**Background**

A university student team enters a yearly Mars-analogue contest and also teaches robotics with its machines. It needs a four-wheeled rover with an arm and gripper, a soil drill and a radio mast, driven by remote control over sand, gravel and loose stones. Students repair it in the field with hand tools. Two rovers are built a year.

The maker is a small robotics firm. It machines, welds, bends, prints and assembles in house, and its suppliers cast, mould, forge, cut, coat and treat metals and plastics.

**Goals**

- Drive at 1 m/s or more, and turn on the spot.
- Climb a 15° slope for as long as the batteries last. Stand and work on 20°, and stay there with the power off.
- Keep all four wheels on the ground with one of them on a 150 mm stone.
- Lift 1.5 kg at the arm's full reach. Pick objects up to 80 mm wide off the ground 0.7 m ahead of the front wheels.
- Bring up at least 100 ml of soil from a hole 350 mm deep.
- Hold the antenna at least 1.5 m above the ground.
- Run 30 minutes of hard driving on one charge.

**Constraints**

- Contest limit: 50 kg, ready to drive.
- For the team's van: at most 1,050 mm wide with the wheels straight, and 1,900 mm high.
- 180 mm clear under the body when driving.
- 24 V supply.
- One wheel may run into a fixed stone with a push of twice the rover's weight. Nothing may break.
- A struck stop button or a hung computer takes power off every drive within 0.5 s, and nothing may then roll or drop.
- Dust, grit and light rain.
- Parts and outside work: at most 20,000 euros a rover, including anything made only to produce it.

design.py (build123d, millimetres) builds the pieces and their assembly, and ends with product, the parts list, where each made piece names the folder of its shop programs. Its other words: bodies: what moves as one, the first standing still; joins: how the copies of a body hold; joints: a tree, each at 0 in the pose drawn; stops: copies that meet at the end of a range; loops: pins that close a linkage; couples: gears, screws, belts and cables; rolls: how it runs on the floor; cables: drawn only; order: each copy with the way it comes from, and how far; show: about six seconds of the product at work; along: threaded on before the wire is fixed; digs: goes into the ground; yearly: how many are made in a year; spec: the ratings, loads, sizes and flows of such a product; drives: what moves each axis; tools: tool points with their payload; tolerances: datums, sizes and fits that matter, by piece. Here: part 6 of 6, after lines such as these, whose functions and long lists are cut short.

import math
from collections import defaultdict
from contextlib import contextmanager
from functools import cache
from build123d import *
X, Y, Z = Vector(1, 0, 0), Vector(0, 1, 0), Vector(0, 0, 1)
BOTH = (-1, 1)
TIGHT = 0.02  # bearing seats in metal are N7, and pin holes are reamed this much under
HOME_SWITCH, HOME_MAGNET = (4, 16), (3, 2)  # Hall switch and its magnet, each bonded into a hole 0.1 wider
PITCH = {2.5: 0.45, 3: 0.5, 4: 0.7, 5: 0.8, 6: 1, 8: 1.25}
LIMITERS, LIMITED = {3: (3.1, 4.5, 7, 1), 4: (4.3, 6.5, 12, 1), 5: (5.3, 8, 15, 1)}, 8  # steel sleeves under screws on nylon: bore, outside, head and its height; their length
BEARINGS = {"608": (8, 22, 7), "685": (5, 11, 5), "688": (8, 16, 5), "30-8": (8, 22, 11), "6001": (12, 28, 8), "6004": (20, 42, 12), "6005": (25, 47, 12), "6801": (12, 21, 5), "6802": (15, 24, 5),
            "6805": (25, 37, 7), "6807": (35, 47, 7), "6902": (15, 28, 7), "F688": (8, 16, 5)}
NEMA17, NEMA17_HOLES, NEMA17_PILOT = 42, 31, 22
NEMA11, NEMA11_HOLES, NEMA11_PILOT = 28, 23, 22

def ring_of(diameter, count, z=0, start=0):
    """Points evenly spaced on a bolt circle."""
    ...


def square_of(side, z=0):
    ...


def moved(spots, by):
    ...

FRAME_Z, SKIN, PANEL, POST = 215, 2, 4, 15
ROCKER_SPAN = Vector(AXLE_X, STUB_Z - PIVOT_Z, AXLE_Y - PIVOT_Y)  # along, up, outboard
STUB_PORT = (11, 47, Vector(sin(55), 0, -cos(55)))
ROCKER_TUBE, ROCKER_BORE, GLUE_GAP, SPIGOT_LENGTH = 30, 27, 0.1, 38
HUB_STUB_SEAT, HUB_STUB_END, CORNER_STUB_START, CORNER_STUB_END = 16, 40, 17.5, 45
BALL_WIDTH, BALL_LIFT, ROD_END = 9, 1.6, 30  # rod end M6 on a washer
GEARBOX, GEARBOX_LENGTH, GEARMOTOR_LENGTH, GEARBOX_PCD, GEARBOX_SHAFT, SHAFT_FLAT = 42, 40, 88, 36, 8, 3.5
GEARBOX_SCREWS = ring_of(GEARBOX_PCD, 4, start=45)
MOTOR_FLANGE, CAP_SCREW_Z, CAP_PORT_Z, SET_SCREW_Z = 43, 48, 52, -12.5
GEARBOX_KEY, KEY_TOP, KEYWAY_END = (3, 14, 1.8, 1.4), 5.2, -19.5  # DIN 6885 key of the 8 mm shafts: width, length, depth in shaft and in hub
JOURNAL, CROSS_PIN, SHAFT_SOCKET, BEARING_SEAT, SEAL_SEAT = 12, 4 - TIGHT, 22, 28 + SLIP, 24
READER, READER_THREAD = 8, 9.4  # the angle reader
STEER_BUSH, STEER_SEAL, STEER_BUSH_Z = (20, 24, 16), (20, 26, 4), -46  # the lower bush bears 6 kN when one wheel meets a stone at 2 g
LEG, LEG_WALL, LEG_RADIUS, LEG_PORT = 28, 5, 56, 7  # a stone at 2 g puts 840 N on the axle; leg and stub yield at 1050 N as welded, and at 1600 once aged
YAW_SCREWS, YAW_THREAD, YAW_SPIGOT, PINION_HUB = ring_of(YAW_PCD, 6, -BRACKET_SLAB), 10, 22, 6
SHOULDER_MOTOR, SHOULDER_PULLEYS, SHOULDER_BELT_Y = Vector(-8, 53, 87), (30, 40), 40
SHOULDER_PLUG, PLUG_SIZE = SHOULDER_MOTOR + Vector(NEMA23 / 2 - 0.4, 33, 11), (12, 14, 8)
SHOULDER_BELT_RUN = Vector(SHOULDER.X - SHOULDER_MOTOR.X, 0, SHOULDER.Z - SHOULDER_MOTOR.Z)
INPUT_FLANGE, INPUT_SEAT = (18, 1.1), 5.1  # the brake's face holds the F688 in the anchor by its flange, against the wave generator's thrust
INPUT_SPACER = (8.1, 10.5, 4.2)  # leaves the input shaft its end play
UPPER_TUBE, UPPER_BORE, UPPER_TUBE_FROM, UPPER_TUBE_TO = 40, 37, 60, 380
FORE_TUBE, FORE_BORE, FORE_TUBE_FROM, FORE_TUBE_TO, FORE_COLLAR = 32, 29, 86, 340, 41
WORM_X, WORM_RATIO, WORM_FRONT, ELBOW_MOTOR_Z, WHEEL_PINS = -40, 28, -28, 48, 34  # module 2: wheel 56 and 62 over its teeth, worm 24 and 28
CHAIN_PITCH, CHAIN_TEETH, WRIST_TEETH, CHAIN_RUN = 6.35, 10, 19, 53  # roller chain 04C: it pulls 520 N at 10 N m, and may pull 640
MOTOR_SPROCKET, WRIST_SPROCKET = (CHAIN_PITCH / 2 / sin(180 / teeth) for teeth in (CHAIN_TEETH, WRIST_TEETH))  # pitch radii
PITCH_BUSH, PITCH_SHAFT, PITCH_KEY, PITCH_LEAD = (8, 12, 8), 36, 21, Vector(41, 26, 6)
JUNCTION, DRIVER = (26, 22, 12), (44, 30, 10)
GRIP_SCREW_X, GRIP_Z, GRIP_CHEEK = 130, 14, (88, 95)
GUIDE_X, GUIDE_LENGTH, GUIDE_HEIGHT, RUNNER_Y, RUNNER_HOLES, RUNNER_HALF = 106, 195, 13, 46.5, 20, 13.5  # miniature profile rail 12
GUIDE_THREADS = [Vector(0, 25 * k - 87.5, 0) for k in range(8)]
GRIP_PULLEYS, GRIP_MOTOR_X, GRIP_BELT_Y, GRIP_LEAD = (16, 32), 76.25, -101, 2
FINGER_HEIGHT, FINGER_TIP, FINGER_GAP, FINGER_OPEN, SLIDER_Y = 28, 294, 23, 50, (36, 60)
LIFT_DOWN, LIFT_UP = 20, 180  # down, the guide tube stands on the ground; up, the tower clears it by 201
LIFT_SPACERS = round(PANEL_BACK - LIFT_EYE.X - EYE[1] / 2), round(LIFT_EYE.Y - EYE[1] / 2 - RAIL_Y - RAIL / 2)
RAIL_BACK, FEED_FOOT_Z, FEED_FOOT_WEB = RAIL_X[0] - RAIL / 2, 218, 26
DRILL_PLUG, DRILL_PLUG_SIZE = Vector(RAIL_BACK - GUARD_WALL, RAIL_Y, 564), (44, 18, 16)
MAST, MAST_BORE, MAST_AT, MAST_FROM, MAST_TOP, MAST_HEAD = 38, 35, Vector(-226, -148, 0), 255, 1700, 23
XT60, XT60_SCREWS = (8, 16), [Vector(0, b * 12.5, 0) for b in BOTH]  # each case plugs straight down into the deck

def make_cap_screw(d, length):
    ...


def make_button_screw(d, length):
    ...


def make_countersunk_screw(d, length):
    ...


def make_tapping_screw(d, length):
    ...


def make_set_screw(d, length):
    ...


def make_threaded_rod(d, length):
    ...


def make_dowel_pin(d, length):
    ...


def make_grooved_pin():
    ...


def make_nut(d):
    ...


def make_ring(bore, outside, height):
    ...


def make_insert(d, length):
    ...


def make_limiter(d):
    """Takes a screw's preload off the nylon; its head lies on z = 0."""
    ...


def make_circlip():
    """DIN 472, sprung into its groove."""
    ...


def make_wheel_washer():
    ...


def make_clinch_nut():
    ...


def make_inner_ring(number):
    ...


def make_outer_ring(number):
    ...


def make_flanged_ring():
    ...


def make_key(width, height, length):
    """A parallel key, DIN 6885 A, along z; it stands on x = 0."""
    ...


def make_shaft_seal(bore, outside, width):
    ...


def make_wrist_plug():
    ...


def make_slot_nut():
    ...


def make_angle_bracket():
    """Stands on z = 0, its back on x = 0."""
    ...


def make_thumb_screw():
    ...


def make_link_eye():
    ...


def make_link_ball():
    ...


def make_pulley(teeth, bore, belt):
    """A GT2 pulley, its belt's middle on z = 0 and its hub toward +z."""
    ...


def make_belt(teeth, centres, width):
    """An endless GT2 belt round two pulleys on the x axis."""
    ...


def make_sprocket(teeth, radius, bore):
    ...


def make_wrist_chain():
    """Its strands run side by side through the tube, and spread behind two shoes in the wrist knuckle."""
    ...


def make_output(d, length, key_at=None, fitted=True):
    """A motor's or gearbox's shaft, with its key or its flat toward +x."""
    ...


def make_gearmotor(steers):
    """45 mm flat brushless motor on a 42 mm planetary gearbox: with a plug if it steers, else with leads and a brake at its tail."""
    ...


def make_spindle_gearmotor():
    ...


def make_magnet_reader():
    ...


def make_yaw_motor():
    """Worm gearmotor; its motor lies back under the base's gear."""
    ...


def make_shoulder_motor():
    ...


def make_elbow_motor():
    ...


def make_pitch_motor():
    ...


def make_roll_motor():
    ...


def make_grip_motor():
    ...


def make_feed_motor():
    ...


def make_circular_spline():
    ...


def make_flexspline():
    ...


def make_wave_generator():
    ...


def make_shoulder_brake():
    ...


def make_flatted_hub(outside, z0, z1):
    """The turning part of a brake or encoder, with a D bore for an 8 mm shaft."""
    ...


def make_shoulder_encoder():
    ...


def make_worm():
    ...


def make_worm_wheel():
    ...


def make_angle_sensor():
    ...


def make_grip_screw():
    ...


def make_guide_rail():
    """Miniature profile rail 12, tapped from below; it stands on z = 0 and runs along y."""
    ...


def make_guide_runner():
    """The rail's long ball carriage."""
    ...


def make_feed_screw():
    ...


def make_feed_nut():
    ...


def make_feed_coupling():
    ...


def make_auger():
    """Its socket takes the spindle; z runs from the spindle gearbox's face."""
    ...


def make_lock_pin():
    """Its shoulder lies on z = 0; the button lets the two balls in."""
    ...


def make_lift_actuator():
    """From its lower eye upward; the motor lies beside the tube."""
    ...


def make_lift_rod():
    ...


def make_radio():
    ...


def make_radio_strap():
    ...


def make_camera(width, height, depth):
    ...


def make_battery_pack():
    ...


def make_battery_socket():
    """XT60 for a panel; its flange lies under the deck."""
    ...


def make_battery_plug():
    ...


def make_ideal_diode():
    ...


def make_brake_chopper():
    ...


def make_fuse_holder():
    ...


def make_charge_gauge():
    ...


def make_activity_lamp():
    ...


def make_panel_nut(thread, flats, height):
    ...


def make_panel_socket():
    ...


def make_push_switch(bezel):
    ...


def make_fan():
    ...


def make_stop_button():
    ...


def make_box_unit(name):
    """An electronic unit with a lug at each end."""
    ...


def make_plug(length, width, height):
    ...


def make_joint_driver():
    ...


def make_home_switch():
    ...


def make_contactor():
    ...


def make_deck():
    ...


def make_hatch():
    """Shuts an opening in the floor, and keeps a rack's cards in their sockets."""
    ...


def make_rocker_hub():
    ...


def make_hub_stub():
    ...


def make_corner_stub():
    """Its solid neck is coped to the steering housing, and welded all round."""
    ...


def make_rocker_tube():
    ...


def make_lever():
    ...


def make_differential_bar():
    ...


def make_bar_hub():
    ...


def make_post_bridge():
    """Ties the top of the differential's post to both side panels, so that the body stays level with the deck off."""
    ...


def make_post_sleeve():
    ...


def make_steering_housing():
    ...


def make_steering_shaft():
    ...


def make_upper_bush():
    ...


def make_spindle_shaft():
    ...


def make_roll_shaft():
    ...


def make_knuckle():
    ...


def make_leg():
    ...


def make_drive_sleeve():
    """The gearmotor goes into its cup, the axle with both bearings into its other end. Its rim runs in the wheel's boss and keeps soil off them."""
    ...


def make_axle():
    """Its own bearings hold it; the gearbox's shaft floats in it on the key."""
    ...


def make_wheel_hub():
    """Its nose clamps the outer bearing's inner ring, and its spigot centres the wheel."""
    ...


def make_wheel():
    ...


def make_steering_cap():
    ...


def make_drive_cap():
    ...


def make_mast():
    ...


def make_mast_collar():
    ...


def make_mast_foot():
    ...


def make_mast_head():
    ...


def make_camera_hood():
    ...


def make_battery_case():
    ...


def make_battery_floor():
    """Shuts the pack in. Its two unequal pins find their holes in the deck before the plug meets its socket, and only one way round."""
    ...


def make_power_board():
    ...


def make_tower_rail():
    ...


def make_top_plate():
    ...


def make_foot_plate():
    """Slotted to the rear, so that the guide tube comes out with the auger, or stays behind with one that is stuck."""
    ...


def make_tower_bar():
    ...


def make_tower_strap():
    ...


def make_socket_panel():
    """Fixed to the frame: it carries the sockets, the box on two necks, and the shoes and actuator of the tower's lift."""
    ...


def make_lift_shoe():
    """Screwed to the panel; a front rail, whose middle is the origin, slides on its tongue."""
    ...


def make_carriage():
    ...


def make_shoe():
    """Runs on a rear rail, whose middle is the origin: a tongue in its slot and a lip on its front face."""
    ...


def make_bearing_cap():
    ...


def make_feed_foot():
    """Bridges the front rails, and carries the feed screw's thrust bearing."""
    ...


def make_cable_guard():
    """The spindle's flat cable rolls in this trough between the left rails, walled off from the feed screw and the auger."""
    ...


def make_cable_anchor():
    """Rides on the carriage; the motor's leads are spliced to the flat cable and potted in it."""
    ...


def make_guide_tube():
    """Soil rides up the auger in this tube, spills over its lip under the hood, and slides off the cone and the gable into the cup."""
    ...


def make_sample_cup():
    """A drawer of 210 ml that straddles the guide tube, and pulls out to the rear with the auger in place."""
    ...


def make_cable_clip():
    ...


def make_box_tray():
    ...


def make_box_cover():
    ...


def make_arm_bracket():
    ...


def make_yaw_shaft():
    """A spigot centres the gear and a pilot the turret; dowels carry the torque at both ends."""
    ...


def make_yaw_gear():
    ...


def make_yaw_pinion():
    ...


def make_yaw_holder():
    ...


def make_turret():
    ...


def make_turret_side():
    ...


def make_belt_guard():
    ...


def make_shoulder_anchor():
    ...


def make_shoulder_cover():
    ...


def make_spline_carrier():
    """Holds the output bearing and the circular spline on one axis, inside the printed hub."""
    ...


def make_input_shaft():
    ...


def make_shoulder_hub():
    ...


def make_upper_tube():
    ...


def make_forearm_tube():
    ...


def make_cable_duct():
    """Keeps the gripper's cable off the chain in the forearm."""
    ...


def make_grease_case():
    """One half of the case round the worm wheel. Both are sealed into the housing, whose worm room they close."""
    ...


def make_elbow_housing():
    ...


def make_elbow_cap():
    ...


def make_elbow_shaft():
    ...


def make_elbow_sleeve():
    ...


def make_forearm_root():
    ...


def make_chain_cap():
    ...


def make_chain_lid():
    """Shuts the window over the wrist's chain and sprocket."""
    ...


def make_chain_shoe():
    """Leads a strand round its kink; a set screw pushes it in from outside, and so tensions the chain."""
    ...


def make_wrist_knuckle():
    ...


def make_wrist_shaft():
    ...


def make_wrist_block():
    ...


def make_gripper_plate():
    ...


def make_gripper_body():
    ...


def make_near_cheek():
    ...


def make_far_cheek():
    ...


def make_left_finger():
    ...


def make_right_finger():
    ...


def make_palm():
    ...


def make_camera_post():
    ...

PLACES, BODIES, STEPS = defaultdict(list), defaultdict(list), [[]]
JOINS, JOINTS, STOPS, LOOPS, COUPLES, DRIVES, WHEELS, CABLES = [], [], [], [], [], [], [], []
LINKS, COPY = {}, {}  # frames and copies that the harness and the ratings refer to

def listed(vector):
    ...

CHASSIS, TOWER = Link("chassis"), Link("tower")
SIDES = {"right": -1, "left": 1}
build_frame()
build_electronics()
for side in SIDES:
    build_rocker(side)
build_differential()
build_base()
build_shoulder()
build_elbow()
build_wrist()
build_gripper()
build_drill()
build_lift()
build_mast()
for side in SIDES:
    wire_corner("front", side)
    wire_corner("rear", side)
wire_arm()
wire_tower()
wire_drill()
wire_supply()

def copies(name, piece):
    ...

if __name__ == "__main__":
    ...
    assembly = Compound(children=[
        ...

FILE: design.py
        *copies("Hatch", make_hatch()),  # Hatch
        *copies("Button screw M4x8", make_button_screw(4, 8)),  # Button screw M4x8
        *copies("Tapping screw 2.9x9.5", make_tapping_screw(2.9, 9.5)),  # Tapping screw 2.9x9.5
        *copies("Power board", make_power_board()),  # Power board
        *copies("Button screw M3x6", make_button_screw(3, 6)),  # Button screw M3x6
        *copies("Contactor", make_contactor()),  # Contactor
        *copies("Button screw M4x12", make_button_screw(4, 12)),  # Button screw M4x12
        *copies("Nut M4", make_nut(4)),  # Nut M4
        *copies("Brake chopper", make_brake_chopper()),  # Brake chopper
        *copies("Harness plug", make_plug(*JUNCTION)),  # Harness plug
        *copies("Mast foot", make_mast_foot()),  # Mast foot
        *copies("Insert M4x8", make_insert(4, 8)),  # Insert M4x8
        *copies("Rocker hub", make_rocker_hub()),  # Rocker hub
        *copies("Hub stub", make_hub_stub()),  # Hub stub
        *copies("Rocker tube", make_rocker_tube()),  # Rocker tube
        *copies("Steering housing", make_steering_housing()),  # Steering housing

        *copies("Corner stub", make_corner_stub()),  # Corner stub
        *copies("Stub bush", make_ring(8.8, STUB_PORT[0] - 0.1, 16)),  # Stub bush
        *copies("Grooved pin", make_grooved_pin()),  # Grooved pin
        *copies("Lever key", make_key(8, 7, 18)),  # Lever key
        *copies("Lever", make_lever()),  # Lever
        *copies("Cap screw M5x20", make_cap_screw(5, 20)),  # Cap screw M5x20
        *copies("Lower bush", make_ring(STEER_BUSH[0], STEER_BUSH[1] + 2 * TIGHT, STEER_BUSH[2])),  # Lower bush
        *copies("Steering seal", make_shaft_seal(*STEER_SEAL)),  # Steering seal
        *copies("Steering shaft", make_steering_shaft()),  # Steering shaft
        *copies("Upper bush", make_upper_bush()),  # Upper bush
        *copies("Ring magnet", make_ring(19.06, 24, 6)),  # Ring magnet
        *copies("Bearing 6902 inner ring", make_inner_ring("6902")),  # Bearing 6902 inner ring
        *copies("Bearing 6902 outer ring", make_outer_ring("6902")),  # Bearing 6902 outer ring
        *copies("Steering gearmotor", make_gearmotor(steers=True)),  # Steering gearmotor
        *copies("Steering gearmotor shaft", make_output(8, 20, key_at=12)),  # Steering gearmotor shaft
        *copies("Set screw M4x4", make_set_screw(4, 4)),  # Set screw M4x4
        *copies("Set screw M5x6", make_set_screw(5, 6)),  # Set screw M5x6
        *copies("Steering cap", make_steering_cap()),  # Steering cap
        *copies("Button screw M3x8", make_button_screw(3, 8)),  # Button screw M3x8
        *copies("Cap screw M3x40", make_cap_screw(3, 40)),  # Cap screw M3x40
        *copies("Magnet reader", make_magnet_reader()),  # Magnet reader
        *copies("Dowel pin 3x16", make_dowel_pin(3, 16)),  # Dowel pin 3x16
        *copies("Leg", make_leg()),  # Leg
        *copies("Knuckle", make_knuckle()),  # Knuckle
        *copies("Drive sleeve", make_drive_sleeve()),  # Drive sleeve
        *copies("Cable bush", make_ring(4.6, LEG_PORT - 0.1, 12)),  # Cable bush
        *copies("Axle", make_axle()),  # Axle
        *copies("Bearing 6004 inner ring", make_inner_ring("6004")),  # Bearing 6004 inner ring
        *copies("Bearing 6004 outer ring", make_outer_ring("6004")),  # Bearing 6004 outer ring
        *copies("Bore circlip", make_circlip()),  # Bore circlip
        *copies("Drive gearmotor", make_gearmotor(steers=False)),  # Drive gearmotor
        *copies("Drive gearmotor shaft", make_output(8, 20, key_at=12)),  # Drive gearmotor shaft
        *copies("Drive cap", make_drive_cap()),  # Drive cap
        *copies("Hub key", make_key(5, 5, 14)),  # Hub key
        *copies("Dowel pin 4x32", make_dowel_pin(4, 32)),  # Dowel pin 4x32
        *copies("Wheel", make_wheel()),  # Wheel
        *copies("Wheel hub", make_wheel_hub()),  # Wheel hub
        *copies("Limiter M4", make_limiter(4)),  # Limiter M4
        *copies("Wheel washer", make_wheel_washer()),  # Wheel washer
        *copies("Countersunk screw M6x16", make_countersunk_screw(6, 16)),  # Countersunk screw M6x16
        *copies("Shaft washer", make_ring(5.3, 17.5, 3)),  # Shaft washer
        *copies("Differential bar", make_differential_bar()),  # Differential bar
        *copies("Bar hub", make_bar_hub()),  # Bar hub
        *copies("Bearing 6001 inner ring", make_inner_ring("6001")),  # Bearing 6001 inner ring
        *copies("Bearing 6001 outer ring", make_outer_ring("6001")),  # Bearing 6001 outer ring
        *copies("Post sleeve", make_post_sleeve()),  # Post sleeve
        *copies("Washer M6", make_ring(6.4, 12, 1.6)),  # Washer M6
        *copies("Threaded rod M6x90", make_threaded_rod(6, 90)),  # Threaded rod M6x90
        *copies("Nut M6", make_nut(6)),  # Nut M6
        *copies("Link eye", make_link_eye()),  # Link eye
        *copies("Link ball", make_link_ball()),  # Link ball
        *copies("Cap screw M6x25", make_cap_screw(6, 25)),  # Cap screw M6x25
        *copies("Cap screw M6x18", make_cap_screw(6, 18)),  # Cap screw M6x18
        *copies("Post bridge", make_post_bridge()),  # Post bridge
        *copies("Button screw M4x14", make_button_screw(4, 14)),  # Button screw M4x14
        *copies("Deck", make_deck()),  # Deck
        *copies("Clinch nut M4", make_clinch_nut()),  # Clinch nut M4
        *copies("Activity lamp", make_activity_lamp()),  # Activity lamp
        *copies("Lamp nut", make_panel_nut(16, 22, 5)),  # Lamp nut
        *copies("Battery socket", make_battery_socket()),  # Battery socket
        *copies("Ideal diode", make_ideal_diode()),  # Ideal diode
        *copies("Battery case", make_battery_case()),  # Battery case
        *copies("Fuse holder", make_fuse_holder()),  # Fuse holder
        *copies("Charge gauge", make_charge_gauge()),  # Charge gauge
        *copies("Battery plug", make_battery_plug()),  # Battery plug
        *copies("Battery floor", make_battery_floor()),  # Battery floor
        *copies("Battery pack", make_battery_pack()),  # Battery pack
        *copies("Cap screw M4x12", make_cap_screw(4, 12)),  # Cap screw M4x12
        *copies("Arm bracket", make_arm_bracket()),  # Arm bracket
        *copies("Large washer M5", make_ring(5.3, 15, 1.2)),  # Large washer M5
        *copies("Cap screw M5x25", make_cap_screw(5, 25)),  # Cap screw M5x25
        *copies("Home switch", make_home_switch()),  # Home switch
        *copies("Bearing 6807 inner ring", make_inner_ring("6807")),  # Bearing 6807 inner ring
        *copies("Bearing 6807 outer ring", make_outer_ring("6807")),  # Bearing 6807 outer ring
        *copies("Yaw shaft", make_yaw_shaft()),  # Yaw shaft
        *copies("Dowel pin 6x20", make_dowel_pin(6, 20)),  # Dowel pin 6x20
        *copies("Yaw gear", make_yaw_gear()),  # Yaw gear
        *copies("Gear bush", make_ring(15, YAW_SPIGOT - 0.1, 9)),  # Gear bush
        *copies("Cap screw M3x20", make_cap_screw(3, 20)),  # Cap screw M3x20
        *copies("Yaw holder", make_yaw_holder()),  # Yaw holder
        *copies("Insert M3x6", make_insert(3, 6)),  # Insert M3x6
        *copies("Yaw motor", make_yaw_motor()),  # Yaw motor
        *copies("Yaw motor shaft", make_output(8, 28, key_at=14)),  # Yaw motor shaft
        *copies("Countersunk screw M3x10", make_countersunk_screw(3, 10)),  # Countersunk screw M3x10
        *copies("Yaw pinion", make_yaw_pinion()),  # Yaw pinion
        *copies("Set screw M3x3", make_set_screw(3, 3)),  # Set screw M3x3
        *copies("Countersunk screw M3x12", make_countersunk_screw(3, 12)),  # Countersunk screw M3x12
        *copies("Turret", make_turret()),  # Turret
        *copies("Limiter M5", make_limiter(5)),  # Limiter M5
        *copies("Magnet 3x2", make_ring(0, *HOME_MAGNET)),  # Magnet 3x2
        *copies("Dowel pin 4x16", make_dowel_pin(4, 16)),  # Dowel pin 4x16
        *copies("Washer M5", make_ring(5.3, 10, 1)),  # Washer M5
        *copies("Cap screw M5x16", make_cap_screw(5, 16)),  # Cap screw M5x16
        *copies("Joint driver", make_joint_driver()),  # Joint driver
        *copies("Shoulder anchor", make_shoulder_anchor()),  # Shoulder anchor
        *copies("Bearing 688 inner ring", make_inner_ring("688")),  # Bearing 688 inner ring
        *copies("Bearing 688 outer ring", make_outer_ring("688")),  # Bearing 688 outer ring
        *copies("Bearing F688 inner ring", make_inner_ring("F688")),  # Bearing F688 inner ring
        *copies("Bearing F688 outer ring", make_flanged_ring()),  # Bearing F688 outer ring
        *copies("Shoulder brake", make_shoulder_brake()),  # Shoulder brake
        *copies("Shoulder brake hub", make_flatted_hub(16, 2, 16)),  # Shoulder brake hub
        *copies("Cap screw M3x16", make_cap_screw(3, 16)),  # Cap screw M3x16
        *copies("Cap screw M4x25", make_cap_screw(4, 25)),  # Cap screw M4x25
        *copies("Shoulder hub", make_shoulder_hub()),  # Shoulder hub
        *copies("Spline carrier", make_spline_carrier()),  # Spline carrier
        *copies("Flexspline", make_flexspline()),  # Flexspline
        *copies("Cap screw M5x12", make_cap_screw(5, 12)),  # Cap screw M5x12
        *copies("Circular spline", make_circular_spline()),  # Circular spline
        *copies("Input shaft", make_input_shaft()),  # Input shaft
        *copies("Wave generator", make_wave_generator()),  # Wave generator
        *copies("Set screw M3x5", make_set_screw(3, 5)),  # Set screw M3x5
        *copies("Input spacer", make_ring(*INPUT_SPACER)),  # Input spacer
        *copies("Shoulder cover", make_shoulder_cover()),  # Shoulder cover
        *copies("Turret side", make_turret_side()),  # Turret side
        *copies("Bearing 6805 inner ring", make_inner_ring("6805")),  # Bearing 6805 inner ring
        *copies("Bearing 6805 outer ring", make_outer_ring("6805")),  # Bearing 6805 outer ring
        *copies("Input pulley", make_pulley(SHOULDER_PULLEYS[1], 8, 9)),  # Input pulley
        *copies("Set screw M3x4", make_set_screw(3, 4)),  # Set screw M3x4
        *copies("Shoulder motor", make_shoulder_motor()),  # Shoulder motor
        *copies("Shoulder motor shaft", make_output(8, 24)),  # Shoulder motor shaft
        *copies("Shoulder motor pulley", make_pulley(SHOULDER_PULLEYS[0], 8, 9)),  # Shoulder motor pulley
        *copies("Shoulder motor socket", make_plug(*PLUG_SIZE)),  # Shoulder motor socket
        *copies("Shoulder belt", make_belt(SHOULDER_PULLEYS, SHOULDER_BELT_RUN.length, 9)),  # Shoulder belt
        *copies("Belt guard", make_belt_guard()),  # Belt guard
        *copies("Shoulder encoder", make_shoulder_encoder()),  # Shoulder encoder
        *copies("Shoulder encoder hub", make_flatted_hub(14, 1, 19.9)),  # Shoulder encoder hub
        *copies("Upper tube", make_upper_tube()),  # Upper tube
        *copies("Elbow housing", make_elbow_housing()),  # Elbow housing
        *copies("Bearing 30-8 inner ring", make_inner_ring("30-8")),  # Bearing 30-8 inner ring
        *copies("Bearing 30-8 outer ring", make_outer_ring("30-8")),  # Bearing 30-8 outer ring
        *copies("Bearing cap", make_bearing_cap()),  # Bearing cap
        *copies("Countersunk screw M4x12", make_countersunk_screw(4, 12)),  # Countersunk screw M4x12
        *copies("Elbow motor", make_elbow_motor()),  # Elbow motor
        *copies("Elbow motor shaft", make_output(8, 16)),  # Elbow motor shaft
        *copies("Worm", make_worm()),  # Worm
        *copies("Button screw M5x10", make_button_screw(5, 10)),  # Button screw M5x10
        *copies("Forearm root", make_forearm_root()),  # Forearm root
        *copies("Worm wheel", make_worm_wheel()),  # Worm wheel
        *copies("Grease case", make_grease_case()),  # Grease case
        *copies("Dowel pin 5x40", make_dowel_pin(5, 40)),  # Dowel pin 5x40
        *copies("Pitch bush", make_ring(PITCH_BUSH[0] + 0.04, *PITCH_BUSH[1:])),  # Pitch bush
        *copies("Pitch motor", make_pitch_motor()),  # Pitch motor
        *copies("Pitch motor shaft", make_output(8, PITCH_SHAFT, key_at=PITCH_KEY, fitted=False)),  # Pitch motor shaft
        *copies("Cap screw M3x12", make_cap_screw(3, 12)),  # Cap screw M3x12
        *copies("Sprocket key", make_key(3, 3, GEARBOX_KEY[1])),  # Sprocket key
        *copies("Motor sprocket", make_sprocket(CHAIN_TEETH, MOTOR_SPROCKET, GEARBOX_SHAFT)),  # Motor sprocket
        *copies("Chain cap", make_chain_cap()),  # Chain cap
        *copies("Elbow sleeve", make_elbow_sleeve()),  # Elbow sleeve
        *copies("Bearing 6802 inner ring", make_inner_ring("6802")),  # Bearing 6802 inner ring
        *copies("Bearing 6802 outer ring", make_outer_ring("6802")),  # Bearing 6802 outer ring
        *copies("Elbow shaft", make_elbow_shaft()),  # Elbow shaft
        *copies("Magnet 6x3", make_ring(0, 6, 3)),  # Magnet 6x3
        *copies("Elbow cap", make_elbow_cap()),  # Elbow cap
        *copies("Angle sensor", make_angle_sensor()),  # Angle sensor
        *copies("Forearm tube", make_forearm_tube()),  # Forearm tube
        *copies("Cable duct", make_cable_duct()),  # Cable duct
        *copies("Wrist knuckle", make_wrist_knuckle()),  # Wrist knuckle
        *copies("Chain shoe", make_chain_shoe()),  # Chain shoe
        *copies("Set screw M3x10", make_set_screw(3, 10)),  # Set screw M3x10
        *copies("Wrist sprocket", make_sprocket(WRIST_TEETH, WRIST_SPROCKET, JOURNAL)),  # Wrist sprocket
        *copies("Bearing 6801 inner ring", make_inner_ring("6801")),  # Bearing 6801 inner ring
        *copies("Bearing 6801 outer ring", make_outer_ring("6801")),  # Bearing 6801 outer ring
        *copies("Wrist shaft", make_wrist_shaft()),  # Wrist shaft
        *copies("Wrist plug", make_wrist_plug()),  # Wrist plug
        *copies("Wrist spacer", make_ring(12.1, 14.8, 2)),  # Wrist spacer
        *copies("Wrist block", make_wrist_block()),  # Wrist block
        *copies("Dowel pin 4x45", make_dowel_pin(4, 45)),  # Dowel pin 4x45
        *copies("Wrist chain", make_wrist_chain()),  # Wrist chain
        *copies("Chain lid", make_chain_lid()),  # Chain lid
        *copies("Gripper body", make_gripper_body()),  # Gripper body
        *copies("Insert M8x6", make_insert(8, 6)),  # Insert M8x6
        *copies("Roll shaft", make_roll_shaft()),  # Roll shaft
        *copies("Spindle shaft", make_spindle_shaft()),  # Spindle shaft
        *copies("Roll motor", make_roll_motor()),  # Roll motor
        *copies("Roll motor shaft", make_output(8, 20, key_at=12)),  # Roll motor shaft
        *copies("Cap screw M3x10", make_cap_screw(3, 10)),  # Cap screw M3x10
        *copies("Gripper plate", make_gripper_plate()),  # Gripper plate
        *copies("Countersunk screw M3x8", make_countersunk_screw(3, 8)),  # Countersunk screw M3x8
        *copies("Camera post", make_camera_post()),  # Camera post
        *copies("Hand camera", make_camera(16, 10, 14)),  # Hand camera
        *copies("Guide runner", make_guide_runner()),  # Guide runner
        *copies("Guide rail", make_guide_rail()),  # Guide rail
        *copies("Countersunk screw M4x8", make_countersunk_screw(4, 8)),  # Countersunk screw M4x8
        *copies("Finger nut", make_ring(8.1, 12, 24)),  # Finger nut
        *copies("Grip screw", make_grip_screw()),  # Grip screw
        *copies("Right finger", make_right_finger()),  # Right finger
        *copies("Left finger", make_left_finger()),  # Left finger
        *copies("Limiter M3", make_limiter(3)),  # Limiter M3
        *copies("Near cheek", make_near_cheek()),  # Near cheek
        *copies("Dowel pin 4x24", make_dowel_pin(4, 24)),  # Dowel pin 4x24
        *copies("Bearing 685 inner ring", make_inner_ring("685")),  # Bearing 685 inner ring
        *copies("Bearing 685 outer ring", make_outer_ring("685")),  # Bearing 685 outer ring
        *copies("Far cheek", make_far_cheek()),  # Far cheek
        *copies("Grip motor", make_grip_motor()),  # Grip motor
        *copies("Grip motor shaft", make_output(5, 24)),  # Grip motor shaft
        *copies("Cap screw M2.5x10", make_cap_screw(2.5, 10)),  # Cap screw M2.5x10
        *copies("Grip motor pulley", make_pulley(GRIP_PULLEYS[0], 5, 6)),  # Grip motor pulley
        *copies("Grip screw pulley", make_pulley(GRIP_PULLEYS[1], 5, 6)),  # Grip screw pulley
        *copies("Grip belt", make_belt(GRIP_PULLEYS, GRIP_SCREW_X - GRIP_MOTOR_X, 6)),  # Grip belt
        *copies("Palm", make_palm()),  # Palm
        *copies("Range sensor", make_angle_sensor()),  # Range sensor
        *copies("Foot plate", make_foot_plate()),  # Foot plate
        *copies("Tower rail", make_tower_rail()),  # Tower rail
        *copies("Angle bracket", make_angle_bracket()),  # Angle bracket
        *copies("Button screw M5x16", make_button_screw(5, 16)),  # Button screw M5x16
        *copies("Nut M5", make_nut(5)),  # Nut M5
        *copies("Guide tube", make_guide_tube()),  # Guide tube
        *copies("Sample cup", make_sample_cup()),  # Sample cup
        *copies("Thumb screw", make_thumb_screw()),  # Thumb screw
        *copies("Slot nut", make_slot_nut()),  # Slot nut
        *copies("Button screw M5x6", make_button_screw(5, 6)),  # Button screw M5x6
        *copies("Tower bar", make_tower_bar()),  # Tower bar
        *copies("Feed foot", make_feed_foot()),  # Feed foot
        *copies("Cable guard", make_cable_guard()),  # Cable guard
        *copies("Drill plug", make_plug(*DRILL_PLUG_SIZE)),  # Drill plug
        *copies("Bearing 608 inner ring", make_inner_ring("608")),  # Bearing 608 inner ring
        *copies("Bearing 608 outer ring", make_outer_ring("608")),  # Bearing 608 outer ring
        *copies("Cap screw M4x20", make_cap_screw(4, 20)),  # Cap screw M4x20
        *copies("Carriage", make_carriage()),  # Carriage
        *copies("Shoe", make_shoe()),  # Shoe
        *copies("Cable anchor", make_cable_anchor()),  # Cable anchor
        *copies("Spindle gearmotor", make_spindle_gearmotor()),  # Spindle gearmotor
        *copies("Spindle gearmotor shaft", make_output(8, 20, key_at=12)),  # Spindle gearmotor shaft
        *copies("Auger", make_auger()),  # Auger
        *copies("Lock pin", make_lock_pin()),  # Lock pin
        *copies("Feed screw", make_feed_screw()),  # Feed screw
        *copies("Feed nut", make_feed_nut()),  # Feed nut
        *copies("Cable clip", make_cable_clip()),  # Cable clip
        *copies("Cap screw M5x10", make_cap_screw(5, 10)),  # Cap screw M5x10
        *copies("Feed coupling", make_feed_coupling()),  # Feed coupling
        *copies("Top plate", make_top_plate()),  # Top plate
        *copies("Feed motor", make_feed_motor()),  # Feed motor
        *copies("Feed motor shaft", make_output(5, 24)),  # Feed motor shaft
        *copies("Set screw M4x5", make_set_screw(4, 5)),  # Set screw M4x5
        *copies("Set screw M4x6", make_set_screw(4, 6)),  # Set screw M4x6
        *copies("Tower strap", make_tower_strap()),  # Tower strap
        *copies("Button screw M5x8", make_button_screw(5, 8)),  # Button screw M5x8
        *copies("Socket panel", make_socket_panel()),  # Socket panel
        *copies("Panel socket", make_panel_socket()),  # Panel socket
        *copies("Main switch", make_push_switch(15)),  # Main switch
        *copies("Start button", make_push_switch(18)),  # Start button
        *copies("Socket nut", make_panel_nut(12, 15, 2.5)),  # Socket nut
        *copies("Box tray", make_box_tray()),  # Box tray
        *copies("Fan", make_fan()),  # Fan
        *copies("Button screw M3x16", make_button_screw(3, 16)),  # Button screw M3x16
        *copies("Nut M3", make_nut(3)),  # Nut M3
        *copies("Computer", make_box_unit("Computer")),  # Computer
        *copies("Network switch", make_box_unit("Network switch")),  # Network switch
        *copies("Inertial sensor", make_box_unit("Inertial sensor")),  # Inertial sensor
        *copies("Stop button", make_stop_button()),  # Stop button
        *copies("Stop button nut", make_panel_nut(22, 27, 5)),  # Stop button nut
        *copies("Box cover", make_box_cover()),  # Box cover
        *copies("Cap screw M5x40", make_cap_screw(5, 40)),  # Cap screw M5x40
        *copies("Lift shoe", make_lift_shoe()),  # Lift shoe
        *copies("Spacer 5x7", make_ring(5.3, 10, LIFT_SPACERS[0])),  # Spacer 5x7
        *copies("Spacer 5x12", make_ring(5.3, 10, LIFT_SPACERS[1])),  # Spacer 5x12
        *copies("Lift actuator", make_lift_actuator()),  # Lift actuator
        *copies("Lift actuator rod", make_lift_rod()),  # Lift actuator rod
        *copies("Mast collar", make_mast_collar()),  # Mast collar
        *copies("Cap screw M4x14", make_cap_screw(4, 14)),  # Cap screw M4x14
        *copies("Mast", make_mast()),  # Mast
        *copies("Mast head", make_mast_head()),  # Mast head
        *copies("Camera hood", make_camera_hood()),  # Camera hood
        *copies("Mast camera", make_camera(11, 16, 10)),  # Mast camera
        *copies("Radio", make_radio()),  # Radio
        *copies("Radio strap", make_radio_strap()),  # Radio strap
    ])

# ---------------------------------------------------------------- product

ALUMINIUM, SHEET, STRONG = "aluminium 6061-T6", "aluminium 5052-H32", "aluminium 7075-T6"
STAINLESS, ALLOY, BRONZE, NYLON, POM = "stainless steel 303", "alloy steel 42CrMo4", "phosphor bronze", "PA12", "acetal (POM)"
BLACK_ANODISED, WHITE, DARK, GREY = "#1c1c1c anodised", "#ecebe8 plastic", "#262626 plastic", "#9a9c98 plastic"
MADE = {
    (SHEET, BLACK_ANODISED): ["Side panel", "End panel", "Floor", "Hatch", "Foot plate", "Post bridge"],
    (SHEET, "#3c3c3a anodised"): ["Deck"],
    (SHEET, "aluminium"): ["Top plate", "Tower strap", "Gripper plate"],
    (ALUMINIUM, BLACK_ANODISED): ["Frame post", "Pivot block", "Tower bar", "Socket panel"],
    (ALUMINIUM, "aluminium"): ["Rocker hub", "Hub stub", "Corner stub", "Pivot spacer", "Pivot sleeve", "Lever", "Differential bar", "Bar hub", "Differential post", "Post sleeve",
                               "Steering housing", "Knuckle", "Leg", "Drive sleeve", "Wheel hub", "Mast collar", "Carriage", "Yaw shaft", "Shoulder cover", "Spline carrier"],
    ("aluminium 6063-T6", "aluminium"): ["Tower rail"],
    (STRONG, "aluminium"): ["Shoulder anchor", "Bearing cap"],
    (STAINLESS, "stainless steel"): ["Input shaft", "Elbow shaft", "Elbow sleeve"],
    (ALLOY, "blackened steel"): ["Steering shaft", "Spindle shaft", "Roll shaft", "Axle", "Wrist shaft", "Yaw gear", "Yaw pinion"],
    (BRONZE, "bronze"): ["Upper bush"],
    (POM, DARK): ["Shoe", "Lift shoe", "Chain shoe"],
    (NYLON, WHITE): ["Steering cap", "Drive cap", "Camera hood", "Arm bracket", "Yaw holder", "Turret", "Turret side", "Shoulder hub", "Elbow housing", "Elbow cap",
                     "Grease case", "Forearm root", "Cable duct", "Chain cap", "Wrist knuckle", "Chain lid", "Wrist block", "Camera post"],
    (NYLON, "#dcd8d2 plastic"): ["Battery case", "Battery floor"],
    (NYLON, "#30302e plastic"): ["Wheel", "Box tray", "Box cover"],
    (NYLON, DARK): ["Mast foot", "Mast head", "Card rack", "Feed foot", "Guide tube", "Sample cup", "Cable clip", "Cable guard", "Cable anchor", "Belt guard"],
    (NYLON, GREY): ["Gripper body", "Left finger", "Right finger", "Palm"],
    (NYLON, "#4a4a4a plastic"): ["Near cheek", "Far cheek"],
    ("FR4", "green plastic"): ["Power board"],
}
STANDARDS = {"Cap screw": "ISO4762", "Button screw": "ISO7380", "Countersunk screw": "ISO10642", "Set screw": "ISO4026", "Tapping screw": "TAPPING",
             "Threaded rod": "ROD", "Nut": "ISO4032", "Washer": "ISO7089", "Insert": "INSERT", "Clinch nut": "CLINCH",
             "Standoff": "STANDOFF", "Magnet": "MAGNET"}
BEARING_GRAMS = {"608": 12, "685": 2, "688": 4, "F688": 4.5, "6001": 22, "6004": 69, "6005": 80, "6801": 6, "6802": 7, "6805": 22, "6902": 16}
BRIGHT_SCREWS = ("Countersunk screw M6x16", "Button screw M5x10", "Button screw M5x14", "Button screw M5x16", "Cap screw M5x20")


def threads(d, spots, way, depth, male=False, pitch=None):
    return [{"male": male, "d": d, "pitch": pitch or PITCH[d], "from": listed(Vector(spot)), "to": listed(Vector(spot) + way * depth)} for spot in spots]


def bought(name, material, finish, grams, holes=None):
    return {"bought": name, "material": material, "finish": finish, "grams": grams} | ({"threads": holes} if holes else {})


def motor_parts(piece, name, finish, grams, holes=None, shaft=12):
    return {piece: bought(name, "steel", finish, grams - shaft, holes), piece + " shaft": bought(name, "steel", "bright steel", shaft)}


def carbon_tube(outside, bore, length, drilled=" and drilled for its pins"):
    return bought(f"roll-wrapped carbon fibre tube {outside} x {bore}, cut to {length:.0f}{drilled}", "carbon fibre", "#1e1e1e plastic", round(1.55e-3 * math.pi / 4 * (outside ** 2 - bore ** 2) * length))


def pulley(teeth, bore, belt):
    return bought(f"flanged toothed pulley for {belt} mm GT2 belt, {teeth} teeth, {bore} mm bore, one set screw", "aluminium", "aluminium", round(0.45 * teeth), threads(3, [(bore / 2, 0, belt / 2 + 4.5)], X, 4.5))


GEARMOTOR_THREADS = threads(3, GEARBOX_SCREWS, Z, 8) + [t for a in BOTH for t in threads(3, [(0, a * MOTOR_FLANGE / 2, CAP_SCREW_Z)], Y * -a, 7)]
WAVE_SET = "strain wave reducer, high-torque cup set 20, 100 to 1, input bore 8, 64 N m average, 107 N m peak"
WORM_SET = "worm reducer set, module 2, 28 to 1, self-locking, bore 15 H7, 32 N m greased"
GRIP_SET, FEED_SET = "twin lead screw Tr8 x 2, right and left hand, with two bronze nuts", "lead screw Tr10 x 2 with machined end and flanged bronze nut"
BRAKE, ENCODER = "spring-applied brake 1 N m, 24 V, 7 W to release, 2 W to hold, bore 8", "absolute multi-turn encoder 42 mm, 5 V, hollow shaft 8"
GUIDE = "profile rail miniature 12, 195 long, tapped from below, with two long ball carriages, 3.72 kN and 36 N m each"
ROD_END_M6 = "ball-joint rod end with inside thread M6, 30 long, ball 9 wide"
LIFT = "linear actuator 24 V, stroke 200, 247 between its eyes, 150 N at 10 mm/s, self-locking to 500 N, with end switches, CAN driver and enable input"
SHOULDER_STEPPER = "stepper motor NEMA 23 x 45, 24 V, 2.8 A, 0.8 N m, with a keyed 4-pole socket"
BOUGHT = {
    **motor_parts("Steering gearmotor", "flat brushless motor 45 mm, 24 V, 65 W, Hall sensors, on planetary gearbox 42 mm, 56 to 1", "#3a3c3c paint", 480, GEARMOTOR_THREADS),
    **motor_parts("Drive gearmotor", "flat brushless motor 45 mm, 24 V, 65 W, Hall sensors, spring-applied brake 0.2 N m, on planetary gearbox 42 mm, 46 to 1", "#3a3c3c paint", 700, GEARMOTOR_THREADS),
    **motor_parts("Spindle gearmotor", "brushless motor 50 mm, 24 V, 280 W, Hall sensors, on planetary gearbox 42 mm, 10 to 1", "#2e2e2e paint", 760, threads(3, GEARBOX_SCREWS, Z, 8)),
    **motor_parts("Yaw motor", "brushless motor 24 V, 30 W, with encoder, on self-locking worm gearbox 500 to 1, 7 N m", "aluminium", 460, threads(3, square_of(NEMA17_HOLES), Z, 7)),
    **motor_parts("Shoulder motor", SHOULDER_STEPPER, "black paint", 559),
    "Shoulder motor socket": bought(SHOULDER_STEPPER, "PA6", "white plastic", 1),
    **motor_parts("Elbow motor", "brushless motor 42 mm square, 24 V, 50 W, Hall sensors, with planetary gearbox 36 to 1", "black paint", 390),
    **motor_parts("Pitch motor", "brushless motor 30 mm, 24 V, 30 W, Hall sensors and brake, on planetary gearbox 32 mm, 318 to 1", "#2e2e2e paint", 360, threads(3, ring_of(24, 4, start=45), Z, 7)),
    **motor_parts("Roll motor", "flat brushless motor 28 mm, 24 V, 12 W, Hall sensors and brake, on flanged planetary gearbox, 231 to 1", "#2e2e2e paint", 175),
    **motor_parts("Grip motor", "stepper motor NEMA 11 x 45, 24 V, 0.67 A, 0.095 N m", "black paint", 140, threads(2.5, square_of(NEMA11_HOLES), Z, 4.5), 5),
    **motor_parts("Feed motor", "stepper motor NEMA 17 x 34, 24 V, 1.3 A, 0.26 N m", "#2e2e2e paint", 230, threads(3, square_of(NEMA17_HOLES), Z, 5.5), 5),
    "Circular spline": bought(WAVE_SET, "cast iron", "grey steel", 120),
    "Flexspline": bought(WAVE_SET, "alloy steel", "bright steel", 50),
    "Wave generator": bought(WAVE_SET, "bearing steel", "bright steel", 100, threads(3, [(4, 0, 18.5)], X, 6)),
    "Shoulder brake": bought(BRAKE, "steel", "#2e2e2e paint", 150),
    "Shoulder brake hub": bought(BRAKE, "steel", "bright steel", 15),
    "Shoulder encoder": bought(ENCODER, "aluminium", "aluminium", 110),
    "Shoulder encoder hub": bought(ENCODER, "steel", "bright steel", 10),
    "Input pulley": pulley(SHOULDER_PULLEYS[1], 8, 9),
    "Shoulder motor pulley": pulley(SHOULDER_PULLEYS[0], 8, 9),
    "Grip motor pulley": pulley(GRIP_PULLEYS[0], 5, 6),
    "Grip screw pulley": pulley(GRIP_PULLEYS[1], 5, 6),
    "Shoulder belt": bought("timing belt GT2, 9 wide, endless, 210 long", "rubber", "black rubber", 4),
    "Grip belt": bought("timing belt GT2, 6 wide, endless, 156 long", "rubber", "black rubber", 2),
    "Input spacer": bought("spacer sleeve {} x {} x {}".format(*INPUT_SPACER), "steel", "bright steel", 1),
    "Worm": bought(WORM_SET, "hardened steel", "bright steel", 110, threads(5, [(0, 0, WORM_FRONT)], Z, 11) + threads(4, [(4, 0, 18)], X, 4)),
    "Worm wheel": bought(WORM_SET, "aluminium bronze", "bronze", 300),
    "Shaft washer": bought("shaft end washer 5.3 x 17.5 x 3", "steel", "zinc steel", 5),
    "Angle sensor": bought("magnetic angle sensor board 14 bit, 5 V", "FR4", "green plastic", 2),
    "Motor sprocket": bought("sprocket 04C-1, 10 teeth, bore 8 with keyway", "steel", "blackened steel", 16, threads(3, [(5.4, 0, 6.5)], X, 3.3)),
    "Wrist sprocket": bought("sprocket 04C-1, 19 teeth, bore 12, pinned", "steel", "blackened steel", 30),
    "Wrist chain": bought("roller chain 04C-1, simplex, 116 pitches, closed by an M4 turnbuckle", "steel", "grey steel", 110),
    "Wrist spacer": bought("shim ring 12.1 x 14.8 x 2", "steel", "bright steel", 1),
    "Grip screw": bought(GRIP_SET, "stainless steel", "stainless steel", 65),
    "Finger nut": bought(GRIP_SET, "bronze", "bronze", 13),
    "Guide rail": bought(GUIDE, "hardened steel", "bright steel", 127, threads(4, GUIDE_THREADS, Z, 8)),
    "Guide runner": bought(GUIDE, "hardened steel", "bright steel", 54, threads(3, square_of(RUNNER_HOLES, GUIDE_HEIGHT), -Z, 3.5)),
    "Wrist plug": bought("flush blanking plug for a 21 mm bore", "LDPE", WHITE, 0.8),
    "Hand camera": bought("USB camera 5 V, 16 x 10 x 14", "ABS", "#dfe2ea plastic", 5),
    "Mast camera": bought("USB camera module 5 V, 11 x 16 x 10", "ABS", "black plastic", 5),
    "Range sensor": bought("time-of-flight range sensor board 5 V", "FR4", "green plastic", 2),
    "Harness plug": bought("keyed harness plug and socket, 14 poles, crimp contacts to 15 A", "PA6", "black plastic", 8),
    "Joint driver": bought("two-axis controller for brushless and stepper motors, 24 V, 5 A, CAN, torque-off input that also feeds its brake ports, sensor ports, USB hub, keyed plugs", "FR4", "green plastic", 22),
    "Home switch": bought("Hall switch in a 4 mm barrel, 5 V, with lead", "stainless steel", "stainless steel", 1.2),
    "Feed screw": bought(FEED_SET, "stainless steel", "stainless steel", 310, threads(5, [(0, 0, FEED_FOOT_Z)], Z, 11)),
    "Feed nut": bought(FEED_SET, "bronze", "bronze", 26),
    "Feed coupling": bought("beam coupling 20 x 26, bores 5 and 10", "aluminium", "aluminium", 17, threads(4, [(5, 0, -6)], X, 5) + threads(4, [(2.5, 0, 8)], X, 7.5)),
    "Auger": bought("soil auger 28 mm, 655 long, with 12 mm socket", "hardened steel", "grey steel", 680),
    "Slot nut": bought("slot nut M5 for slot 6", "steel", "zinc steel", 2, threads(5, [(0, 0, 0.8)], -Z, 4.5)),
    "Frame grommet": bought("open grommet for a 28 mm hole in 4 mm sheet", "rubber EPDM", "black rubber", 2),
    "Lock pin": bought("ball lock pin 5 x 20, round knob 12, stainless, 10 kN double shear", "stainless steel 304", "stainless steel", 9),
    "Lift actuator": bought(LIFT, "aluminium", "black paint", 150),
    "Lift actuator rod": bought(LIFT, "aluminium", "aluminium", 30),
    **{f"Spacer 5x{length}": bought(f"spacer sleeve 5.3 x 10 x {length}", "steel", "zinc steel", round(0.44 * length, 1)) for length in LIFT_SPACERS},
    "Drill plug": bought("keyed hybrid plug and socket with cable clamps: 3 power contacts of 40 A for 2.5 mm2, and 14 signal contacts of 5 A", "PBT", "black plastic", 35),
    "Angle bracket": bought("angle bracket for 20 mm profile, 18 x 18 x 17", "aluminium", "black paint", 4),
    "Thumb screw": bought("knurled thumb screw M4 x 10, with collar, head 16 x 9.5", "steel", "zinc steel", 8, threads(4, [(0, 0, 0)], -Z, 10, male=True)),
    "Stub bush": bought("cable sleeve 8.8 x 10.9 x 16", "rubber EPDM", "black rubber", 0.6),
    "Gear bush": bought("cable sleeve 15 x 21.9 x 9", "rubber EPDM", "black rubber", 2),
    "Cable bush": bought("cable sleeve 4.6 x 6.9 x 12", "rubber EPDM", "black rubber", 0.3),
    "Bore circlip": bought("bore circlip DIN 472 42 x 1.75, groove 44.5 x 1.85", "spring steel", "blackened spring steel", 5.4),
    "Wheel washer": bought("countersunk shaft end washer 6.6 x 32 x 4", "steel", "blackened steel", 22),
    **{f"Limiter M{d}": bought(f"headed compression limiter {bore} x {outside} x {LIMITED}, head {head} x {height}", "steel", "blackened steel", round(0.045 * outside ** 2, 1))
       for d, (bore, outside, head, height) in LIMITERS.items()},
    "Steering seal": bought("radial shaft seal 20 x 26 x 4, NBR", "rubber NBR", "black rubber", 2),
    "Lower bush": bought("sintered bronze bush 20 x 24 x 16", "sintered bronze", "bronze", 15),
    "Ring magnet": bought("diametric encoder ring magnet 19 x 24 x 6", "ferrite", "black plastic", 5),
    "Magnet reader": bought("absolute magnetic angle reader M8, 5 V", "stainless steel", "stainless steel", 6, threads(READER, [(0, 0, 0)], Z, READER_THREAD, male=True)),
    "Hub key": bought("parallel key 5 x 5 x 14, DIN 6885 A", "steel C45", "bright steel", 2.5),
    "Sprocket key": bought("parallel key 3 x 3 x 14, DIN 6885 A", "steel C45", "bright steel", 1),
    "Pitch bush": bought("sintered bronze bush 8 x 12 x 8", "sintered bronze", "bronze", 3),
    "Grooved pin": bought("grooved pin 3 x 6, round head, steel, ISO 8746", "steel", "zinc steel", 0.5),
    "Lever key": bought("parallel key 8 x 7 x 18, DIN 6885 A", "steel C45", "bright steel", 7),
    "Large washer M5": bought("large washer M5, 5.3 x 15 x 1.2", "steel", "zinc steel", 1.5),
    "Rubber buffer": bought("polyurethane buffer sleeve 20 x 20 for a 10 mm pin, 95 Shore A", "rubber", "black rubber", 6),
    "Link eye": bought(ROD_END_M6, "zinc steel", "zinc steel", 19.6, threads(6, [(0, 0, -ROD_END)], Z, 12)),
    "Link ball": bought(ROD_END_M6, "bearing steel", "chrome", 5.4),
    "Rocker tube": carbon_tube(ROCKER_TUBE, ROCKER_BORE, ROCKER_SPAN.length - HUB_STUB_END - CORNER_STUB_END),
    "Upper tube": carbon_tube(UPPER_TUBE, UPPER_BORE, UPPER_TUBE_TO - UPPER_TUBE_FROM),
    "Forearm tube": carbon_tube(FORE_TUBE, FORE_BORE, FORE_TUBE_TO - FORE_TUBE_FROM),
    "Mast": carbon_tube(MAST, MAST_BORE, MAST_TOP - MAST_FROM, ""),
    "Radio": bought("outdoor radio 5 GHz with panel antenna, 24 V, 7 W, power over Ethernet", "ASA", "#c4c6d2 plastic", 180),
    "Radio strap": bought("cable tie 4.8 wide", "PA6", "black plastic", 1),
    "Battery pack": bought("lithium polymer pack 22.2 V, 4 Ah, with protection board and thermistor", "lithium cells", "blue plastic", 600),
    "Battery plug": bought("battery plug XT60, 30 A", "PA6", "yellow plastic", 3),

    "Battery socket": bought("battery panel socket XT60, 30 A, with two M3 threads", "PA6", "yellow plastic", 7, threads(3, moved(XT60_SCREWS, -Z * SKIN), -Z, 5)),
    "Fuse holder": bought("strip fuse 25 A, 32 V, in covered holder", "PA6", "#b0202a plastic", 22),
    "Charge gauge": bought("push-to-read LED charge gauge 24 V, no current at rest, self-adhesive", "PC", "white plastic", 5),
    "Activity lamp": bought("LED signal beacon 24 V, 1 W, 32 mm, M16 stem", "PC", "#e8ebdc plastic", 30, threads(16, [(0, 0, 0)], -Z, 12, male=True, pitch=1)),
    "Lamp nut": bought("panel nut M16 x 1", "PA6", "black plastic", 1.2, threads(16, [(0, 0, 0)], Z, 5, pitch=1)),
    "Panel socket": bought("circular panel socket GX12, 5 A", "zinc", "chrome", 8, threads(12, [(0, 0, 0)], -Z, 11, male=True, pitch=1)),
    "Main switch": bought("latching push switch 12 mm, 24 V, 3 A", "brass", "chrome", 8, threads(12, [(0, 0, 0)], -Z, 11, male=True, pitch=1)),
    "Start button": bought("momentary push button 12 mm, 24 V, 2 A", "brass", "chrome", 9, threads(12, [(0, 0, 0)], -Z, 11, male=True, pitch=1)),
    "Socket nut": bought("panel nut M12 x 1", "brass", "nickel", 2, threads(12, [(0, 0, 0)], Z, 2.5, pitch=1)),
    "Stop button": bought("emergency stop button 22 mm, latching, 2 NC, 24 V, 3 A", "PA6", "red plastic", 50, threads(22, [(0, 0, 0)], -Z, 14, male=True, pitch=1)),
    "Stop button nut": bought("panel nut M22 x 1", "PA6", "black plastic", 3, threads(22, [(0, 0, 0)], Z, 5, pitch=1)),
    "Computer": bought("embedded computer with heat sink, 12 V, 25 W, CAN, Ethernet, USB, digital outputs and 24 V input", "aluminium", "black paint", 380),
    "Fan": bought("axial fan 40 x 40 x 10, 12 V, 1 W, 11 m3/h", "PBT", "black plastic", 17),
    "Network switch": bought("Ethernet switch, 3 jacks on its long side, 12 V, 2 W, one with power over Ethernet", "aluminium", "grey paint", 50),
    "Inertial sensor": bought("inertial sensor 9 axes, 5 V", "aluminium", "orange paint", 12),
    "Motor controller": bought("controller card for brushless and stepper motors, 24 V, 15 A, 40 A peak, supply current limit, CAN, torque-off input that also feeds its brake output", "FR4", "green plastic", 40),
    "Feeder card": bought("feeder card with electronic fuse, 24 V, 10 A, CAN and enable passed through", "FR4", "green plastic", 30),
    "Backplane": bought("backplane for 6 controller cards, 24 V, 40 A, CAN and enable rail, with the motors' plugs and a 2 A fused outlet", "FR4", "green plastic", 70),
    "Contactor": bought("DC contactor 100 A with auxiliary contact, coil 24 V, 3 W", "PBT", "black plastic", 190),
    "Brake chopper": bought("brake chopper with 2.2 ohm resistor, opens at 27 V, 100 W on a metal floor, 330 W for 10 s", "aluminium", "black paint", 290),
    "Ideal diode": bought("ideal diode module with soft start, 30 V, limits at 22 A", "aluminium", "black paint", 15),
}


def piece_entry(name):
    for (material, finish), names in MADE.items():
        if name in names:
            return {"folder": name.lower().replace(" ", "_"), "material": material, "finish": finish}
    if name in BOUGHT:
        return BOUGHT[name]
    if name.startswith("Bearing 6807"):
        return bought("sealed thin-section ball bearing 6807, 35 x 47 x 7", "bearing steel", "bright steel", 14)
    if name.startswith("Bearing 30-8"):
        return bought("sealed double-row angular contact ball bearing 30/8, 8 x 22 x 11", "bearing steel", "bright steel", 5 if "inner" in name else 15)
    if name.startswith("Bearing"):
        _, number, ring, _ = name.split()
        sizes = "{} x {} x {}".format(*BEARINGS[number]) + ", flange {} x {}".format(*INPUT_FLANGE) * (number == "F688")
        return bought(f"sealed ball bearing {number}-2RS, {sizes}", "bearing steel", "bright steel", BEARING_GRAMS[number] * (0.25 if ring == "inner" else 0.75))
    kind, size = name.rsplit(" ", 1)
    if kind == "Dowel pin":
        d, length = map(int, size.split("x"))
        return bought(f"hardened dowel pin {d} m6 x {length}, steel, ISO 8734", "hardened steel", "bright steel", round(6.17e-3 * d * d * length, 1))
    return {"bought": f"{STANDARDS[kind]} {size}"} | ({"finish": "stainless steel"} if "screw M3" in name or name in BRIGHT_SCREWS else {})


product = {
    "name": "Mars analogue rover with arm and drill",
    "yearly": 2,
    "pieces": {name: piece_entry(name) for name in PLACES},
    "bodies": dict(BODIES),
    "joins": JOINS,
    "joints": JOINTS,
    "stops": STOPS,
    "loops": LOOPS,
    "couples": COUPLES,
    "drives": DRIVES,
    "cables": CABLES,
    "order": STEPS[0],
    "tolerances": {"together": [["Yaw gear", "Yaw shaft"], ["Knuckle", "Steering shaft"]]},  # each pair's pin holes are reamed through both, and the pair is marked
    "rolls": {"along": [1, 0, 0], "wheels": WHEELS},
    "tools": [{"on": COPY["gripper plate"], "at": listed(LINKS["gripper"].point((FINGER_TIP - 15, 0, GRIP_Z))), "payload_kg": 1.5}],
    "digs": [COPY["auger"]],
    "show": [
        {"move": {"tower lift": LIFT_UP}, "seconds": 0.6},
        {"move": {"roll": 500}, "seconds": 1},
        {"move": {"arm base": 18, "shoulder": -28, "elbow": -12, "wrist pitch": -12, "wrist roll": 90, "left finger": 27, "tower lift": -LIFT_DOWN}, "seconds": 1.2},
        {"move": {"left finger": -5, "drill feed": 220, "drill spindle": 1440}, "seconds": 1.2},
        {"move": {"arm base": -40, "shoulder": 25, "elbow": 10, "wrist pitch": 20, "wrist roll": 0, "drill feed": 0, "drill spindle": 2160}, "seconds": 1.2},
        {"move": {"tower lift": LIFT_UP} | {f"{end} {side} steering": -a * b * 45 for a, end in ((1, "front"), (-1, "rear")) for side, b in SIDES.items()}, "seconds": 1},
    ],
    "spec": {"grams": 40500, "volts": 24},
}
